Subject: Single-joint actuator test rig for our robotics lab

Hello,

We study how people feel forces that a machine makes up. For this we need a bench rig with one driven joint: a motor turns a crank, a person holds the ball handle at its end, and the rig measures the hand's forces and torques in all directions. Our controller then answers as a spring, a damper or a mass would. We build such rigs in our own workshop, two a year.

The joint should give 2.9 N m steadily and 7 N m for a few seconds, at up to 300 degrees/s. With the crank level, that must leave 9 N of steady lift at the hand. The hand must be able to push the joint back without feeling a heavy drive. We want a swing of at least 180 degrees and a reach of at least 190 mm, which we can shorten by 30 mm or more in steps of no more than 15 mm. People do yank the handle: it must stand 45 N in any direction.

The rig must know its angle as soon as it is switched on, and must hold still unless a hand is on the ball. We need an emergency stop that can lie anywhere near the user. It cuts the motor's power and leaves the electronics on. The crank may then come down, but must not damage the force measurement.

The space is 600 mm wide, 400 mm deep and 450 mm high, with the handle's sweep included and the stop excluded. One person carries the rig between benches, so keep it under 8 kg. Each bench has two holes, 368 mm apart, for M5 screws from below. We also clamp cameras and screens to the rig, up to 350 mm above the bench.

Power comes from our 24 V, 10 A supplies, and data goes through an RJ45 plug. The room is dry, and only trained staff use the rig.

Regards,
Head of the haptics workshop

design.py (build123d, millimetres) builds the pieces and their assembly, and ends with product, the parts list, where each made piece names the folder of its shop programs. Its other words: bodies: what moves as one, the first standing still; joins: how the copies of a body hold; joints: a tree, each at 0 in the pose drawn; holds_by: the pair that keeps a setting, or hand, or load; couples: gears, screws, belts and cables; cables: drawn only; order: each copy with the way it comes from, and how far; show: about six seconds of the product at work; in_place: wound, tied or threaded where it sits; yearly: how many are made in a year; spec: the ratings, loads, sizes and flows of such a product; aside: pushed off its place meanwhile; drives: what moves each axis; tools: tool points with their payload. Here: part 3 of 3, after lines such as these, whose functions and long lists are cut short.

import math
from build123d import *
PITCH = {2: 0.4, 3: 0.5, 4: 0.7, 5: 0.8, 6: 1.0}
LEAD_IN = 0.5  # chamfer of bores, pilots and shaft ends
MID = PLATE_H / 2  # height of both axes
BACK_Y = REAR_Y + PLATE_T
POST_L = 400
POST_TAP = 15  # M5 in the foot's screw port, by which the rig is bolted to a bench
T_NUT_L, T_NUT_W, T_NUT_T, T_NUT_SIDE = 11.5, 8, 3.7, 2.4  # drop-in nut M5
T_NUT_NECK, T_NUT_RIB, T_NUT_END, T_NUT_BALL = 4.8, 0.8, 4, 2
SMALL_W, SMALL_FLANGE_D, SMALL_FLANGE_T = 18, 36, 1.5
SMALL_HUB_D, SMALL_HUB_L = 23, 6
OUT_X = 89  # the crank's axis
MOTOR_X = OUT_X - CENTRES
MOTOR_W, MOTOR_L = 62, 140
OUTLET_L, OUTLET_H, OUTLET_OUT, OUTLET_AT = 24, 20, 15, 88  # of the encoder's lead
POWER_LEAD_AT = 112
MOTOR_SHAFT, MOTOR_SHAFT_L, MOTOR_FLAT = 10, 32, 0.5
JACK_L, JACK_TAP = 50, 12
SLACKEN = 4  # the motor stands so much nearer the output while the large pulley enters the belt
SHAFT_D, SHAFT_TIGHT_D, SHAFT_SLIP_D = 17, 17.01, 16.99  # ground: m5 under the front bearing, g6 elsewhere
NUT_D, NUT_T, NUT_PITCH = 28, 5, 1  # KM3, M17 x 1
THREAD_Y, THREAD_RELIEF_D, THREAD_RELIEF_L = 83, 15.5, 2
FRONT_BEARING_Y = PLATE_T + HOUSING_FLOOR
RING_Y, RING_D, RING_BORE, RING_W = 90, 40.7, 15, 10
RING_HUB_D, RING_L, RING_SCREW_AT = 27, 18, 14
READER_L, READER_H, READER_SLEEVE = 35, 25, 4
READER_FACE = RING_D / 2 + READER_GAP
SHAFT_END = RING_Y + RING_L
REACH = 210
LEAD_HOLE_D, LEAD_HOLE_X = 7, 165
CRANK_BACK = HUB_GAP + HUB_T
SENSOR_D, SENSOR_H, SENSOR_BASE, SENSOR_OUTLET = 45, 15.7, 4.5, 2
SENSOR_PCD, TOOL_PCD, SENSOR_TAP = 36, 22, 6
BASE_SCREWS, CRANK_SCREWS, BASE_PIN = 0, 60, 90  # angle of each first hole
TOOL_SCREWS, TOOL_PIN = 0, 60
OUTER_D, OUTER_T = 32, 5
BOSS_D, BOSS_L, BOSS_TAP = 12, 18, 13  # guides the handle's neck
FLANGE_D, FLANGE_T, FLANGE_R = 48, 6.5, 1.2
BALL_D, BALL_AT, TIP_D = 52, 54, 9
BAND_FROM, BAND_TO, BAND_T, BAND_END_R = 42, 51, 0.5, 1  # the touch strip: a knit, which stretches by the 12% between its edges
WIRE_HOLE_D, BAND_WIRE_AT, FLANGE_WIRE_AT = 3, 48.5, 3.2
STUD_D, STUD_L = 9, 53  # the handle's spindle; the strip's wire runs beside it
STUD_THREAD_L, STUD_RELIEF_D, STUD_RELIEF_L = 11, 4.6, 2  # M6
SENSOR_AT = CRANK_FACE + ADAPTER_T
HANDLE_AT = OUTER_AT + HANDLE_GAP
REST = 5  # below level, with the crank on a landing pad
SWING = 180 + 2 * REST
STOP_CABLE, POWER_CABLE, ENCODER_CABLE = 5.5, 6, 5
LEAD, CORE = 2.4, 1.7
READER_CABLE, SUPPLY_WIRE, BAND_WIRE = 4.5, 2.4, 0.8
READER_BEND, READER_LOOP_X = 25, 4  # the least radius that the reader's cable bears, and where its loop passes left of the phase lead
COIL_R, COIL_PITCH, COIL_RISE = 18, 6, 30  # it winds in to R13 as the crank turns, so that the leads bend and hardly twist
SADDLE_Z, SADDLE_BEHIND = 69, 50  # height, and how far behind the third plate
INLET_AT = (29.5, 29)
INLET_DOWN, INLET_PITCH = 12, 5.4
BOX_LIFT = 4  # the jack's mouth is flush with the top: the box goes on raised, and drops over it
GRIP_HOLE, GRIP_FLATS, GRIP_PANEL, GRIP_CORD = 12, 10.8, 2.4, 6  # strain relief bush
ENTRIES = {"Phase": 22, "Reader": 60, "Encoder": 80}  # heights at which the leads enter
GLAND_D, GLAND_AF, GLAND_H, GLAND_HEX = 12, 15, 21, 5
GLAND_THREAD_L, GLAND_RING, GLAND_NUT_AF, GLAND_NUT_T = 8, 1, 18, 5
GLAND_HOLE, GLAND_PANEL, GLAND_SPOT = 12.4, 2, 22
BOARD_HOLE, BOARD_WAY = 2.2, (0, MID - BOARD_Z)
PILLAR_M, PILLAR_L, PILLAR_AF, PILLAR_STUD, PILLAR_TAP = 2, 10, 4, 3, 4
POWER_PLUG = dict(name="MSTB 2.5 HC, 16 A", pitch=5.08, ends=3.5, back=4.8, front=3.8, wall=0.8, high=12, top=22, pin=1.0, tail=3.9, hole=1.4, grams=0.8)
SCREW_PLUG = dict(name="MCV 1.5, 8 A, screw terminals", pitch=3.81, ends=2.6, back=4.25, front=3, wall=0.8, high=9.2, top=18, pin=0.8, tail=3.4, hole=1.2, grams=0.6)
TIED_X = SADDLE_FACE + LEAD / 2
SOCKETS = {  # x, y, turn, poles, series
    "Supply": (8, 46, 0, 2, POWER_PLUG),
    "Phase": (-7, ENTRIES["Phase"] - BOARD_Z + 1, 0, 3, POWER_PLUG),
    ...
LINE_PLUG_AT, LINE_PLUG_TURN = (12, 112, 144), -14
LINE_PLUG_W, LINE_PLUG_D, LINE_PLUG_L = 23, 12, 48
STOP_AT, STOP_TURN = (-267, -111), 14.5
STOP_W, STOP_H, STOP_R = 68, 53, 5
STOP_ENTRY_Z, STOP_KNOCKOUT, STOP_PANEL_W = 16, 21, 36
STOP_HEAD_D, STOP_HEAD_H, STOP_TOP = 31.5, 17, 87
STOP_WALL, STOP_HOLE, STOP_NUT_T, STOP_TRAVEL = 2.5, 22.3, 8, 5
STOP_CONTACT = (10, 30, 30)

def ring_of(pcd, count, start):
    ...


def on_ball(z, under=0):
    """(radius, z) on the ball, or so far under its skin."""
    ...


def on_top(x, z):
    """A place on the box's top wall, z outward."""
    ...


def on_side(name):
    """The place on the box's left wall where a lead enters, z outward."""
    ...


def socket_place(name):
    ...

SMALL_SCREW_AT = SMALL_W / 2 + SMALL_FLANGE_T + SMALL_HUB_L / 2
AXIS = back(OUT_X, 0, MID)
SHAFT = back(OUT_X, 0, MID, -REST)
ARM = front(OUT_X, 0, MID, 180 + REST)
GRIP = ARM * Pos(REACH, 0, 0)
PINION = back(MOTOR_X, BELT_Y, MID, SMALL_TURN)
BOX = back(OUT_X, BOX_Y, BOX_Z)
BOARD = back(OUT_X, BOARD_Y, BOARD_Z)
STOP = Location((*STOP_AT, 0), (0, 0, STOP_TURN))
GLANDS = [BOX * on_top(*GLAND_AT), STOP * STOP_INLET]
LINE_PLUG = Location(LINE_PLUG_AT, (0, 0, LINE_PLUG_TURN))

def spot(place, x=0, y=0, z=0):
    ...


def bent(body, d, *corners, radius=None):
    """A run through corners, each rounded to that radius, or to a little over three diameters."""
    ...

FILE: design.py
def flowing(body, *points):
    """A loose run; its first and last point only give the direction at the ends."""
    points = [Vector(p) for p in points]
    return [[body, list(p), list(((p - a).normalized() + (b - p).normalized()).normalized())] for a, p, b in zip(points, points[1:], points[2:])]


def plug_top(name, pole=0, above=0):
    series = SOCKETS[name][-1]
    return spot(BOARD * socket_place(name), pole * series["pitch"], 0, series["top"] + above)


def into_box(name, x):
    """From x, left of the box, through a bush and down onto a plug; at a slant, if the plug lies to one side."""
    top, entry = plug_top(name), spot(BOX * on_side(name))
    aside = abs(top.Z - entry.Z)
    slant = [(top.X, entry.Y, entry.Z), (top.X, entry.Y - 0.9 * aside, top.Z)] if aside > GRIP_HOLE else [(top.X, entry.Y, top.Z)]
    return (x, entry.Y, entry.Z), *slant, top


def reader_lead():
    """In a wide loop from the reader to its bush."""
    outlet, bush = spot(AXIS, READER_FACE + READER_H + READER_SLEEVE, 0, RING_Y + RING_W / 2), spot(BOX * on_side("Reader"))
    loop = bent("frame", READER_CABLE, outlet, *[(READER_LOOP_X, end.Y, end.Z) for end in (outlet, bush)], bush, radius=READER_BEND)
    return loop + bent("frame", READER_CABLE, *into_box("Reader", bush.X))[1:]


def slack_coil(name, start, level):
    """From the board's way outward, round the coil, along the saddle at that level and down onto a plug."""
    coil = BOARD * Pos(*BOARD_WAY)
    x, y, _ = (coil.inverse() * Pos(start)).position
    first = math.atan2(y, x) - math.pi / 2
    turn = math.tau + (first + math.pi / 2) % math.tau
    high = SADDLE_BEHIND - PILLAR_L + level
    low = high - COIL_PITCH * turn / math.tau
    places = []
    for rise in (math.radians(a) for a in range(0, 90, 15)):  # a half circle outward, on which it levels off
        swept = math.pi / 2 * (1 - math.cos(rise))
        places.append((LEAD / 2 + (COIL_R - LEAD / 2) * math.sin(swept), first + math.pi / 2 - swept, low - COIL_RISE * (1 - math.sin(rise))))
    steps = round(math.degrees(turn) / 30)
    places += [(COIL_R, first - turn * i / steps, low + (high - low) * i / steps) for i in range(steps + 1)]
    points = [spot(coil, r * math.cos(a), r * math.sin(a), z) for r, a, z in places]
    corner, top = spot(coil, TIED_X, -COIL_R, high), plug_top(name)
    return flowing("frame", start, spot(coil, x, y, -PILLAR_L), *points) + bent("frame", LEAD, points[-1], corner, (top.X, corner.Y, top.Z), top)


def crank_lead(name, side, *start):
    """From the handle behind the crank, through the hollow shaft and round the slack coil to its plug."""
    y, hug = side * (LEAD / 2 + 0.05), CRANK_BACK - LEAD / 2 - 0.1
    turning = [*start, (LEAD_HOLE_X, y, 8), (LEAD_HOLE_X - 20, y, 8), (LEAD_HOLE_X - 40, y, hug), (0, y, hug), (0, y, -FRONT_BEARING_Y)]
    leaving = spot(ARM, 0, y, -SHAFT_END)
    return bent("crank", LEAD, *[spot(ARM, *p) for p in turning]) + [["frame", list(leaving), [0, 1, 0]]] + slack_coil(name, leaving, -y)


def supply_wire(pole):
    start, top = spot(BOX * on_top(*INLET_AT), 0, pole * INLET_PITCH, -INLET_DOWN), plug_top("Supply", pole / 2)
    low, crest = start.Z - 18 + 2 * pole, top.Y + 22
    return bent("frame", SUPPLY_WIRE, start, (start.X, start.Y, low), (start.X + 8, crest, low), (top.X, crest, top.Z), top)


def strip_wire():
    """From the touch strip down the handle's bore, beside the stud, to the core of the screened lead in its flange."""
    inside = (STUD_D + BOSS_D) / 4
    corners = (on_ball(BAND_WIRE_AT, BAND_T), (inside, BAND_WIRE_AT), (inside, FLANGE_WIRE_AT), (OUTER_D / 2 - 3, FLANGE_WIRE_AT))
    return bent("crank", BAND_WIRE, *[spot(GRIP, -r, 0, HANDLE_AT + z) for r, z in corners])


def phase_core(pole):
    well = spot(LINE_PLUG, 4.2 * pole - 5, 2 * pole, -5)
    start = Vector(JACKET_END) + Vector(0.5, 1.5, 0) * pole
    return bent("frame", CORE, start, (well.X, well.Y, JACKET_END[2] + 7), well)


MOTOR_SIDE = MOTOR_X + MOTOR_W / 2
JACKET_END = (15, 105, 157)
GLAND_TOP = spot(GLANDS[0], z=GLAND_H)
STOP_RUN = [  # over the motor, down behind the frame and three times round the stop box
    (110, 165, 187), (95, 156, 195), (75, 143, 196), (55, 133, 193), (12, 118, 181), (-25, 106, 164), (-63, 97, 141), (-94, 94, 119),
    (-128, 93, 86), (-160, 90, 47), (-190, 80, 16), (-221, 61, 4), (-251, 21, 3), (-284, -18, 3), (-304, -43, 3), (-319, -75, 3),
    (-321, -107, 3), (-301, -150, 3), (-252, -176, 3), (-199, -168, 7), (-170, -130, 9), (-177, -84, 9), (-218, -35, 10), (-271, -20, 12), (-311, -46, 13),
    (-321, -98, 10), (-295, -149, 9), (-251, -172, 9), (-203, -160, 3), (-179, -117, 3), (-195, -62, 3), (-242, -28, 3), (-285, -34, 9), (-312, -82, 16),
    (-306, -133, 16), (-288, -155, 16), (-260, -167, 14), (-214, -156, 12), (-175, -118, 16),
    (-175, -60, 16), (-196, -13, 13), (-236, 14, 11), (-272, 1, 15), (-285, -30, 18),
]
STOP_ENTRY = [spot(STOP, 0, y, STOP_ENTRY_Z) for y in (STOP_W / 2 + GLAND_H, STOP_W / 2, STOP_CONTACT[1] / 2, 0)]
STOP_WAY = bent("frame", STOP_CABLE, plug_top("Stop"), (GLAND_TOP.X, GLAND_TOP.Y, plug_top("Stop").Z), GLAND_TOP)
STOP_WAY += flowing("frame", GLAND_TOP, *STOP_RUN, *STOP_ENTRY)


# ======== Product


def copies(name, first, last):
    return [f"{name}-{i}" for i in range(first, last + 1)]


def made(folder, material="aluminium 6061-T6", finish="aluminium", **more):
    return {"folder": folder, "material": material, "finish": finish, **more}


def bought(name, material, finish, grams, **more):
    return {"bought": name, "material": material, "finish": finish, "grams": grams, **more}


def connector(name):
    """The entry of a header or of its plug, which are sold as a pair."""
    *_, poles, series = SOCKETS[name]
    unit = f"{series['name']}, keyed header and plug, {poles} poles, {name.lower()}"
    return bought(unit, "pa6", "green plastic" if series in (POWER_PLUG, SCREW_PLUG) else "white plastic", round(poles * series["grams"], 2))


def thread(d, start, end, male=False, pitch=None):
    return {"male": male, "d": d, "pitch": pitch or PITCH[d], "from": list(start), "to": list(end)}


def radial_threads(z, inner, outer):
    return [thread(4, (0, outer, z), (0, inner, z)), thread(4, (outer, 0, z), (inner, 0, z))]


def put(way, travel, *names):
    return {"put": list(names), "from": list(way), "travel": travel}


def pointing(place, x, y, z):
    return list(spot(place, x, y, z) - spot(place))


AHEAD, BEHIND, ABOVE, LEFT = (0, -1, 0), (0, 1, 0), (0, 0, 1), (-1, 0, 0)
KEY_SIDE = pointing(SHAFT, 0, 1, 0)
SERVO = "brushless servo motor, 60 frame, 24 V 6 A (14 A peak), 1.0 N m (2.4 peak), 1200 rpm, 0.5 ohm, with Hall sensors and 2000-line encoder"
STATION = "emergency stop station 68 x 68, 30 mm head, turn to release, 1 NC 10 A"
ENCODER = "magnetic encoder ring and reader 41, bore 15, absolute 18 bit"
SENSOR = "six-axis force and torque sensor 45 x 15.7, 290 N, 10 N m, tenfold overload, six half bridges on an 8-core lead"
GLAND = "cable gland M12 x 1.5, cable 3.5 to 7 mm, nylon, IP68"
TIE = "cable tie 2.5 x 100, nylon, 80 N"
MOTOR_PARTS = ["Motor case-1", "Motor stator-1", "Motor bearings-1", "Motor sensor board-1", "Motor rotor-1"]
SLIDING = [*MOTOR_PARTS, "Small pulley-1", *copies("Set screw", 1, 2), "Motor carrier-1", *copies("Motor screw", 1, 4)]
STOP_PARTS = ["Stop base-1", "Stop lid-1", "Stop screws-1", "Stop collar-1", "Stop contact-1", "Stop head-1"]
PAIR = ((-1, "red rubber"), (1, "black rubber"))
BALL_CENTRE = list(spot(GRIP, z=HANDLE_AT + BALL_AT))

product = {
    "name": "Single-joint actuator test rig",
    "yearly": 2,
    "pieces": {
        "Front plate": made("front_plate"),
        "Rear plate": made("rear_plate"),
        "Third plate": made("third_plate"),
        "Spacer": made("spacer"),
        "Locating spacer": made("locating_spacer"),
        "Post block": made("post_block", "acetal (POM)", "black plastic"),
        "Post": made("post", "aluminium 6063-T6", "anodised aluminium", threads=[thread(5, (0, 0, 0), (0, 0, POST_TAP))]),
        "Motor carrier": made("motor_carrier"),
        "Tension block": made("tension_block"),
        "Belt cover": made("belt_cover", "aluminium 5052-H32"),
        "Landing pin": made("landing_pin"),
        "Front housing": made("front_housing"),
        "Rear housing": made("rear_housing"),
        "Output shaft": made("output_shaft", "stainless steel 303", "stainless steel", threads=[thread(SHAFT_D, (0, 0, RING_Y), (0, 0, THREAD_Y), True, NUT_PITCH)]),
        "Front sleeve": made("front_sleeve", "stainless steel 303", "stainless steel"),
        "Rear sleeve": made("rear_sleeve", "stainless steel 303", "stainless steel"),
        "Encoder bracket": made("encoder_bracket"),
        "Hub": made("hub"),
        "Crank": made("crank"),
        "Inner adapter": made("inner_adapter"),
        "Outer adapter": made("outer_adapter", threads=[thread(6, (0, 0, OUTER_T + BOSS_L), (0, 0, OUTER_T + BOSS_L - BOSS_TAP))]),
        "Handle stud": made("handle_stud", "stainless steel 303", "stainless steel", threads=[thread(6, (0, 0, -STUD_RELIEF_L), (0, 0, -STUD_THREAD_L), True)]),
        "Handle": made("handle", "acetal (POM)", "#26282a plastic"),
        "Box": made("box", "PA12", "black plastic"),
        "Box lid": made("box_lid", "PA12", "black plastic"),
        "Drive board": made("drive_board", "FR4", "green"),
        "Motor case": bought(SERVO, "aluminium", "black paint", 430),
        "Motor stator": bought(SERVO, "electrical steel", "copper", 720),
        "Motor bearings": bought(SERVO, "bearing steel", "steel", 38),
        "Motor sensor board": bought(SERVO, "FR4", "green plastic", 8),
        "Motor rotor": bought(SERVO, "steel C45", "steel", 330),
        "Small pulley": bought("timing pulley T5, 20 teeth, 16 mm belt, bore 10, two flanges", "aluminium 6061", "aluminium", 42,
                               threads=radial_threads(SMALL_SCREW_AT, MOTOR_SHAFT / 2, SMALL_HUB_D / 2)),
        "Large pulley": bought("timing pulley T5, 60 teeth, 16 mm belt, bore 17 H7, keyway, no flanges", "aluminium 6061", "aluminium", 430),
        "Belt": bought("timing belt T5, 16 wide, endless, 515 long, 103 teeth, polyurethane with steel cords", "rubber", "#c4c4a4 rubber", 20, flexible=True),
        "Bearing outer ring": {"bought": "BEARING 6003"},
        "Bearing inner ring": {"bought": "BEARING 6003"},
        "Slot nut": bought("T-slot nut for profile, slot 5, M5, drop-in with ball, steel", "mild steel", "zinc steel", 2.2,
                           threads=[thread(5, (0, 0, T_NUT_RIB), (0, 0, -T_NUT_T))]),
        "Circlip": bought("bore circlip DIN 472 35 x 1.5, groove 37 x 1.6", "spring steel", "blackened spring steel", 3.5, flexible=True),
        "Wave washer": bought("wave spring washer for bearing 6202, 34.6 x 29 x 0.4, 60 N", "spring steel", "bright steel", 0.9, flexible=True),
        "Lock washer": bought("tab lock washer DIN 5406 MB3, 17 x 32 x 1", "mild steel", "bright steel", 3),
        "Locknut": bought("slotted locknut DIN 981 KM3, M17 x 1", "steel C45", "steel", 13, threads=[thread(SHAFT_D, (0, 0, 0), (0, 0, NUT_T), pitch=NUT_PITCH)]),
        "Pulley key": bought("parallel key DIN6885 A 5 x 5 x 20, steel C45", "steel C45", "bright steel", 3.7),
        "Hub key": bought("square-ended parallel key DIN6885 B 5 x 5 x 12, steel C45", "steel C45", "bright steel", 2.4),
        "Encoder ring": bought(ENCODER, "mild steel S235", "black magnetic rim on steel", 112, threads=radial_threads(RING_SCREW_AT, RING_BORE / 2, RING_HUB_D / 2)),
        "Encoder reader": bought(ENCODER, "zinc die casting", "zinc", 32),
        "Force sensor": bought(SENSOR, "stainless steel", "stainless steel", 92, threads=[
            *[thread(3, (x, y, 0), (x, y, SENSOR_TAP + LEAD_IN)) for x, y in ring_of(SENSOR_PCD, 3, BASE_SCREWS)],
            *[thread(3, (x, y, SENSOR_H), (x, y, SENSOR_H - SENSOR_TAP - LEAD_IN)) for x, y in ring_of(TOOL_PCD, 3, TOOL_SCREWS)]]),
        "Touch strip": bought("conductive stretch tape, silver-plated knit with a black PU face, 9 wide, as a capacitive electrode", "TPU", "#08080a plastic", 1, flexible=True),
        "Landing pad": bought("rubber tube, NBR 70 Shore A, 20 outside, 12 inside, cut 12 long", "rubber", "black rubber", 2.9, flexible=True),
        "Crank tie": bought(TIE, "pa6", "black plastic", 0.3, flexible=True),
        "Slant tie": bought(TIE + ", drawn across two rows", "pa6", "black plastic", 0.3, flexible=True),
        "Spacer tie": bought(TIE + ", round the motor leads", "pa6", "black plastic", 0.3, flexible=True),
        "Lead tie": bought(TIE + ", round the crank's leads", "pa6", "black plastic", 0.3, flexible=True),
        "Motor line plug": bought("latching in-line plug and receptacle, mated, 3 poles, 15 A, nylon", "pa6", "#d8d2b4 plastic", 14),
        "Pillar": bought("male-female hexagon standoff M2 x 10 + 3, 4 across flats, brass", "brass", "nickel", 1.1, threads=[
            thread(PILLAR_M, (0, 0, -1.5 * PITCH[PILLAR_M]), (0, 0, -PILLAR_STUD), True), thread(PILLAR_M, (0, 0, PILLAR_L), (0, 0, PILLAR_L - PILLAR_TAP))]),
        "Brake resistor": bought("thick-film power resistor TO-247, 15 ohm, 100 W on a heat sink, insulated back", "ceramic", "black plastic", 6),
        "Network jack": bought("RJ45 jack 8P8C, right angle, for a board", "PBT-GF30", "#303032 plastic", 4),
        **{f"{name} {half}": connector(name) for half in ("socket", "plug") for name in SOCKETS},
        "Supply inlet": bought("snap-in panel connector, 3 poles, 24 V 15 A, nylon", "pa6", "#e6eaf2 plastic", 6),
        "Gland body": bought(GLAND, "pa6", "black plastic", 2, threads=[thread(GLAND_D, (0, 0, GLAND_RING), (0, 0, GLAND_RING - GLAND_THREAD_L), True, 1.5)]),
        "Gland seal": bought(GLAND, "rubber", "black rubber", 0.6),
        "Gland dome": bought(GLAND, "pa6", "black plastic", 1.3),
        "Gland nut": bought(GLAND, "pa6", "black plastic", 1, threads=[thread(GLAND_D, (0, 0, -GLAND_PANEL), (0, 0, -GLAND_PANEL - GLAND_NUT_T), pitch=1.5)]),

        "Snap bush": bought("open snap bushing for cables, hole 12, bore 9.5, 3 mm panel, nylon", "pa6", "black plastic", 0.5),
        "Board bush": bought("open snap bushing for cables, hole 12, bore 9.5, 1.6 mm panel, nylon", "pa6", "black plastic", 0.5),
        "Relief bush": bought("strain relief bushing, hole 12 x 10.8, round cord 6", "pa6", "black plastic", 1.6),
        "Stop base": bought(STATION, "PC", "#b9bdc2 plastic", 50),
        "Stop lid": bought(STATION, "PC", "#34373b plastic", 40),
        "Stop screws": bought(STATION, "steel", "zinc steel", 4),
        "Stop collar": bought(STATION, "pa6", "black plastic", 14),
        "Stop contact": bought(STATION, "pa6", "grey plastic", 12),
        "Stop head": bought(STATION, "pa6", "#e0201c plastic", 14),
        "Front screw": {"bought": "ISO10642 M5x16", "finish": "stainless steel"},
        "Post screw": {"bought": "ISO10642 M5x40", "finish": "stainless steel"},
        "Crank screw": {"bought": "ISO10642 M4x20", "finish": "stainless steel"},
        "Adapter screw": {"bought": "ISO10642 M4x16", "finish": "stainless steel"},
        "Flange screw": {"bought": "ISO10642 M3x10", "finish": "stainless steel"},
        "Sensor screw": {"bought": "ISO10642 M3x12", "finish": "stainless steel"},
        "Handle screw": {"bought": "ISO10642 M3x10", "finish": "stainless steel"},
        "Frame screw": {"bought": "ISO4762 M5x16", "finish": "stainless steel"},
        "Motor screw": {"bought": "ISO4762 M5x20"},
        "Bracket screw": {"bought": "ISO4762 M4x12"},
        "Tension screw": {"bought": f"ISO4762 M4x{JACK_L}"},
        "Reader screw": {"bought": "ISO4762 M3x12"},
        "Box screw": {"bought": "ISO4762 M3x8", "finish": "stainless steel"},
        "Resistor screw": {"bought": "ISO4762 M3x8"},
        "Board screw": {"bought": "ISO4762 M2x4"},
        "Lid screw": {"bought": "TAPPING 2.9x9.5"},
        "Set screw": {"bought": "ISO4026 M4x6"},
        "Key screw": {"bought": "ISO4026 M4x5"},
        "Long dowel": {"bought": "ISO2338 3x16"},
        "Short dowel": {"bought": "ISO2338 3x12"},
    },
    "bodies": {
        "frame": ["Front plate-1"],
        "crank": [
            "Output shaft-1", *copies("Bearing inner ring", 1, 2), "Front sleeve-1", "Pulley key-1", "Large pulley-1", "Rear sleeve-1", "Lock washer-1", "Locknut-1",
            "Encoder ring-1", *copies("Set screw", 3, 4), "Hub key-1", "Hub-1", "Key screw-1", "Crank-1", *copies("Crank screw", 1, 4),
            "Inner adapter-1", *copies("Adapter screw", 1, 3), "Long dowel-1", "Force sensor-1", *copies("Sensor screw", 1, 3), "Outer adapter-1",
            *copies("Flange screw", 9, 11), "Short dowel-1", "Handle stud-1", "Handle-1", "Touch strip-1", "Handle screw-1", *copies("Crank tie", 1, 2), "Slant tie-1",
        ],
        "rotor": ["Motor rotor-1", "Small pulley-1", *copies("Set screw", 1, 2)],
        "button": ["Stop head-1"],
    },
    "joins": [
        ["Bearing inner ring-1", "Output shaft-1", "press"],
        ["Hub-1", "Output shaft-1", "press"],
        ["Snap bush-1", "Third plate-1", "snap"],
        ["Board bush-1", "Drive board-1", "snap"],
        *[[part, "Box-1", "snap"] for part in ("Supply inlet-1", *copies("Relief bush", 1, 3))],
        ["Spacer tie-1", "Spacer-8", "tie"],
        ["Lead tie-1", "Box-1", "tie"],
        *[[tie, "Crank-1", "tie"] for tie in ("Crank tie-1", "Crank tie-2", "Slant tie-1")],
        *[[part, "Drive board-1", "solder"] for part in ("Network jack-1", "Brake resistor-1", *[f"{name} socket-1" for name in SOCKETS])],
    ],
    "joints": [
        # The crank turns between its two landing pads; the controller slows it over the last 15 degrees.
        {"name": "crank", "type": "hinge", "on": "frame", "moves": "crank", "at": [OUT_X, FRONT_BEARING_Y, MID], "axis": [0, 1, 0], "range": [0, SWING]},
        {"name": "motor", "type": "hinge", "on": "frame", "moves": "rotor", "at": [MOTOR_X, BACK_Y, MID], "axis": [0, 1, 0]},
        {"name": "stop button", "type": "slide", "on": "frame", "moves": "button", "at": [*STOP_AT, STOP_TOP], "axis": [0, 0, -1], "range": [0, STOP_TRAVEL],
         "holds_by": ["Stop head-1", "Stop collar-1"]},
    ],
    "couples": [{"follows": "motor", "drive": "crank", "between": ["Small pulley-1", "Large pulley-1"], "belt": "Belt-1"}],
    # 1.0 and 2.4 N m through 3:1, less the belt's 3%; the controller limits the speed to about 1 m/s at the ball.
    "drives": [{"joint": "crank", "by": ["Motor case-1", "Motor rotor-1"], "rated": 2.9, "peak": 7, "speed": 300, "brake": False}],
    "tools": [{"on": "Handle-1", "at": BALL_CENTRE, "payload_kg": 0.9}],
    # Rails: 24 V 10 A from an outside supply, by two poles of the inlet and two 1.5 mm2 wires to the board's 10 A fuse.
    #   Motor rail: 24 V, through the stop relay to three half bridges; 1 kohm charges it before the relay closes.
    #     Three 220 uF hybrid cans bear 11 A of ripple (7 A at peak torque), and each bridge has two 10 uF ceramics.
    #     Above 26.5 V a chopper switches in the 15 ohm brake resistor: 47 W, against the 25 W that a hand can return.
    #   12 V 0.5 A for the gate drivers and 5 V 0.5 A for the encoders, from two 72 V converters ahead of the relay; 3.3 V 0.2 A from 5 V.
    # Motor phases: 6 A, 14 A for seconds; half bridges, Phase plug, 3 x 0.75 mm2 lead, in-line plug. Motor encoder and Hall sensors: 5 V, Encoder plug.
    # Output encoder: 5 V, RS-422 with a TVS array on each pair, Reader plug. Force sensor: 3.3 V to six half bridges, read by a six-channel 24-bit converter, Sensor plug.
    # Touch strip: its capacitance is measured through a screened lead, Grip plug. A hand lies within a window; a broken or shorted lead lies outside it.
    #   The strip is one electrode, on the core alone; the hand is its return. The driven screen ends under a sleeve in the handle's flange.
    #   Without a hand the controller holds the crank still.
    # Stop button: its NC contact feeds both relays' coils and the charging resistor by the Stop plug, so it cuts the motor rail.
    #   There is no holding brake and no fan. After a stop or a loss of supply the second relay's NC contacts short the motor's phases:
    #   the crank sinks at 0.4 m/s on to a landing pad, and the ball stays clear of the bench.
    # Both encoders' leads are built up to 6 mm with shrink sleeve in their relief bushes, and the glands close on their cable
    "cables": [
        {"d": STOP_CABLE, "finish": "#b8b8aa rubber", "through": STOP_WAY},
        {"d": POWER_CABLE, "finish": "black rubber", "through": bent(
            "frame", POWER_CABLE, (MOTOR_SIDE, BACK_Y + POWER_LEAD_AT, 80), (-11, BACK_Y + POWER_LEAD_AT, 80), (-11, 104, 72),
            (24, 70, 84), (27, 70, 138), (26, 97, 146), JACKET_END)},
        *[{"d": CORE, "finish": colour, "through": phase_core(pole)} for pole, colour in ((-1, "red rubber"), (0, "black rubber"), (1, "black rubber"))],
        {"d": POWER_CABLE, "finish": "black rubber", "through": bent(
            "frame", POWER_CABLE, spot(LINE_PLUG, z=-LINE_PLUG_L), (*LINE_PLUG_AT[:2], ENTRIES["Phase"]), *into_box("Phase", LINE_PLUG_AT[0]))},
        {"d": ENCODER_CABLE, "finish": "black rubber", "through": bent(
            "frame", ENCODER_CABLE, (MOTOR_SIDE + OUTLET_OUT / 2, BACK_Y + OUTLET_AT - OUTLET_L / 2, MID), (MOTOR_SIDE + OUTLET_OUT / 2, 84, MID),
            (32, 76, 104), (31, 76, 143), (30.5, 108, 143), (24, 133, 153), *into_box("Encoder", 22))},
        {"d": READER_CABLE, "finish": "black rubber", "through": reader_lead()},
        {"d": LEAD, "finish": "black rubber", "through": crank_lead(
            "Sensor", 1, (REACH - SENSOR_D / 2 - SENSOR_OUTLET, 0, SENSOR_AT + SENSOR_BASE / 2), (LEAD_HOLE_X, LEAD / 2, SENSOR_AT + SENSOR_BASE / 2))},
        {"d": LEAD, "finish": "black rubber", "through": crank_lead(
            "Grip", -1, (REACH - OUTER_D / 2 + 3, 0, HANDLE_AT + FLANGE_WIRE_AT), (REACH - FLANGE_D / 2 - 4, 0, HANDLE_AT + FLANGE_WIRE_AT),
            (LEAD_HOLE_X, -LEAD / 2, SENSOR_AT + 3))},
        {"d": BAND_WIRE, "finish": "red rubber", "through": strip_wire()},
        *[{"d": SUPPLY_WIRE, "finish": colour, "through": supply_wire(pole)} for pole, colour in PAIR],
    ],
    "order": [
        {"put": ["Rear plate-1"]},
        put(BEHIND, 10, "Rear housing-1"),
        put(AHEAD, 15, *copies("Flange screw", 5, 8)),
        put(BEHIND, 10, *copies("Spacer", 8, 11)),
        put(AHEAD, 20, *copies("Frame screw", 10, 13)),
        put(BEHIND, 10, "Encoder bracket-1"),
        put(AHEAD, 15, *copies("Bracket screw", 3, 4)),
        put(AHEAD, 10, "Tension block-1"),
        put(BEHIND, 15, *copies("Bracket screw", 1, 2)),
        {"group": "motor", "steps": [
            {"put": MOTOR_PARTS},
            put(AHEAD, 30, "Small pulley-1"),
            put(pointing(PINION, 0, 1, 0), 10, "Set screw-1"),
            put(pointing(PINION, 1, 0, 0), 10, "Set screw-2"),
        ]},
        put(BEHIND, 40, "@motor"),
        put(AHEAD, 35, "Motor carrier-1"),  # over the pulley, while both sides of the plate lie open
        put(BEHIND, 25, *copies("Motor screw", 1, 4)),  # finger-tight, so that the motor still slides
        {"put": ["Belt-1"], "path": [[-SMALL_FLANGE_D, 0, 0], [0, -25, 0]]},  # over the flange where its loop is wide, then drawn into the teeth
        {"group": "shaft", "steps": [
            {"put": ["Output shaft-1"]},
            put(KEY_SIDE, 10, "Hub key-1"),
            put(AHEAD, 15, "Hub-1"),
            put(KEY_SIDE, 10, "Key screw-1"),
        ]},
        {"group": "front", "steps": [
            {"put": ["Front plate-1"]},
            put(AHEAD, 10, *copies("Landing pin", 1, 2)),
            put(BEHIND, 20, *copies("Front screw", 10, 11)),
            put(AHEAD, 20, *copies("Landing pad", 1, 2)),  # stretched over the pin's lip
            put(BEHIND, 10, "Front housing-1"),
            put(AHEAD, 15, *copies("Flange screw", 1, 4)),
            put(BEHIND, 20, "Bearing outer ring-1", "Bearing inner ring-1"),
            put(BEHIND, 10, "Circlip-1"),
            put(AHEAD, 115, "@shaft"),
            put(BEHIND, 90, "Front sleeve-1"),
            put(KEY_SIDE, 10, "Pulley key-1"),
            put(BEHIND, 85, "Large pulley-1"),
            put(BEHIND, 60, "Rear sleeve-1"),
            put(BEHIND, 10, *copies("Spacer", 1, 7), *copies("Locating spacer", 1, 2)),
            put(AHEAD, 20, *copies("Front screw", 1, 9)),
            put(BEHIND, 55, "Belt cover-1"),  # along the spacers; the rear plate then shuts it in
        ]},
        # The large pulley has no flanges, and enters the slack belt from the side.
        {**put(AHEAD, 85, "@front"), "aside": {part: [SLACKEN, 0, 0] for part in SLIDING}},
        put(BEHIND, 20, *copies("Frame screw", 1, 9)),
        put(LEFT, 55, "Tension screw-1"),  # draws the belt taut; then the motor's screws are tightened
        put(BEHIND, 45, "Wave washer-1"),
        put(BEHIND, 45, "Bearing outer ring-2", "Bearing inner ring-2"),
        put(BEHIND, 35, "Lock washer-1"),  # its tab is bent once the nut is tight
        put(BEHIND, 35, "Locknut-1"),
        put(BEHIND, 30, "Encoder ring-1", "Encoder reader-1"),
        put(KEY_SIDE, 10, "Set screw-3"),
        put(pointing(SHAFT, 1, 0, 0), 8, "Set screw-4"),
        put(BEHIND, 15, *copies("Reader screw", 1, 2)),
        {"group": "board", "steps": [
            {"put": ["Drive board-1"]},
            put(BEHIND, 10, "Network jack-1", "Board bush-1"),
            put(AHEAD, 10, "Brake resistor-1"),
            *[put(BEHIND, 10, f"{name} socket-1", f"{name} plug-1") for name in SOCKETS],
        ]},
        put(BEHIND, 10, "Third plate-1"),
        put(BEHIND, 20, *copies("Frame screw", 14, 17)),
        put(BEHIND, 10, "Snap bush-1"),
        put(BEHIND, 10, *copies("Pillar", 1, 4)),
        put(BEHIND, 15, "@board"),
        put(BEHIND, 10, *copies("Board screw", 1, 4)),
        put(BEHIND, 15, "Resistor screw-1"),
        {"put": ["Box-1"], "path": [[0, 0, BOX_LIFT], [0, 45, 0]]},
        put(BEHIND, 65, *copies("Box screw", 1, 4)),
        put(ABOVE, 20, "Supply inlet-1"),
        put(ABOVE, 15, "Gland body-1", "Gland seal-1", "Gland dome-1"),
        put((0, 0, -1), 7, "Gland nut-1"),
        put(LEFT, 12, *copies("Relief bush", 1, 3)),  # each is closed round its lead, once that lies in the slot
        put(BEHIND, 30, *copies("Post block", 1, 2)),
        put(BEHIND, 25, *copies("Post", 1, 2)),
        *[put(ABOVE, POST_L, f"Slot nut-{i}", f"Slot nut-{i + 3}") for i in (1, 2, 3)],
        put(AHEAD, 45, *copies("Post screw", 1, 6)),
        {"group": "handle", "steps": [
            {"put": ["Inner adapter-1"]},
            put(AHEAD, 15, "Long dowel-1"),
            put(AHEAD, 10, "Force sensor-1"),
            put(BEHIND, 15, *copies("Sensor screw", 1, 3)),
            put(AHEAD, 10, "Outer adapter-1"),
            put(AHEAD, 15, "Short dowel-1"),
            put(AHEAD, 15, *copies("Flange screw", 9, 11)),
            put(AHEAD, 15, "Handle stud-1"),
            put(AHEAD, 70, "Handle-1"),
            put(AHEAD, 25, "Handle screw-1"),
            {"put": ["Touch strip-1"], "in_place": "wound"},  # over the bare end of its wire, which lies in the handle beforehand
            put(BEHIND, 10, "Crank-1"),
            put(BEHIND, 20, *copies("Adapter screw", 1, 3)),
        ]},
        put(AHEAD, 20, "@handle"),
        put(AHEAD, 25, *copies("Crank screw", 1, 4)),
        {"put": ["Crank tie-1", "Crank tie-2", "Slant tie-1", "Spacer tie-1", "Lead tie-1"], "in_place": "tied"},
        put(BEHIND, 10, "Box lid-1"),
        put(BEHIND, 15, *copies("Lid screw", 1, 4)),
        put(ABOVE, 60, "Motor line plug-1"),
        {"group": "stop box", "steps": [
            {"put": ["Stop base-1"]},
            put(pointing(GLANDS[1], 0, 0, 1), 15, "Gland body-2", "Gland seal-2", "Gland dome-2"),
            put(pointing(GLANDS[1], 0, 0, -1), 10, "Gland nut-2"),
            put(ABOVE, 45, *STOP_PARTS[1:]),
        ]},
        put(ABOVE, 100, "@stop box"),
    ],
    "show": [
        {"move": {"crank": 60}, "seconds": 1},
        {"move": {"crank": SWING - 15}, "seconds": 1.5},
        {"move": {"crank": 90 + REST}, "seconds": 1},
        {"move": {"crank": 140}, "seconds": 0.6},
        {"move": {"crank": 0}, "seconds": 1.5},
        {"move": {"stop button": STOP_TRAVEL}, "seconds": 0.4},
    ],
    "spec": {
        "grams": 6600,
        "volts": 24,
        "watts": 240,  # the supply's rating
        # Loose on the bench it bears 12 N at the raised ball. For its full loads two M5 screws of the bench go into the posts' feet, with 110 N on each.
        "mates": [["Post-1", "M5"], ["Post-2", "M5"]],
        "loads": [
            *[{"on": "Handle-1", "newtons": 45, "way": way, "at": BALL_CENTRE} for way in ([0, -1, 0], [0, 1, 0], [-1, 0, 0], [0, 0, 1])],
            {"joint": "crank", "newton_metres": 7},
        ],
    },
}
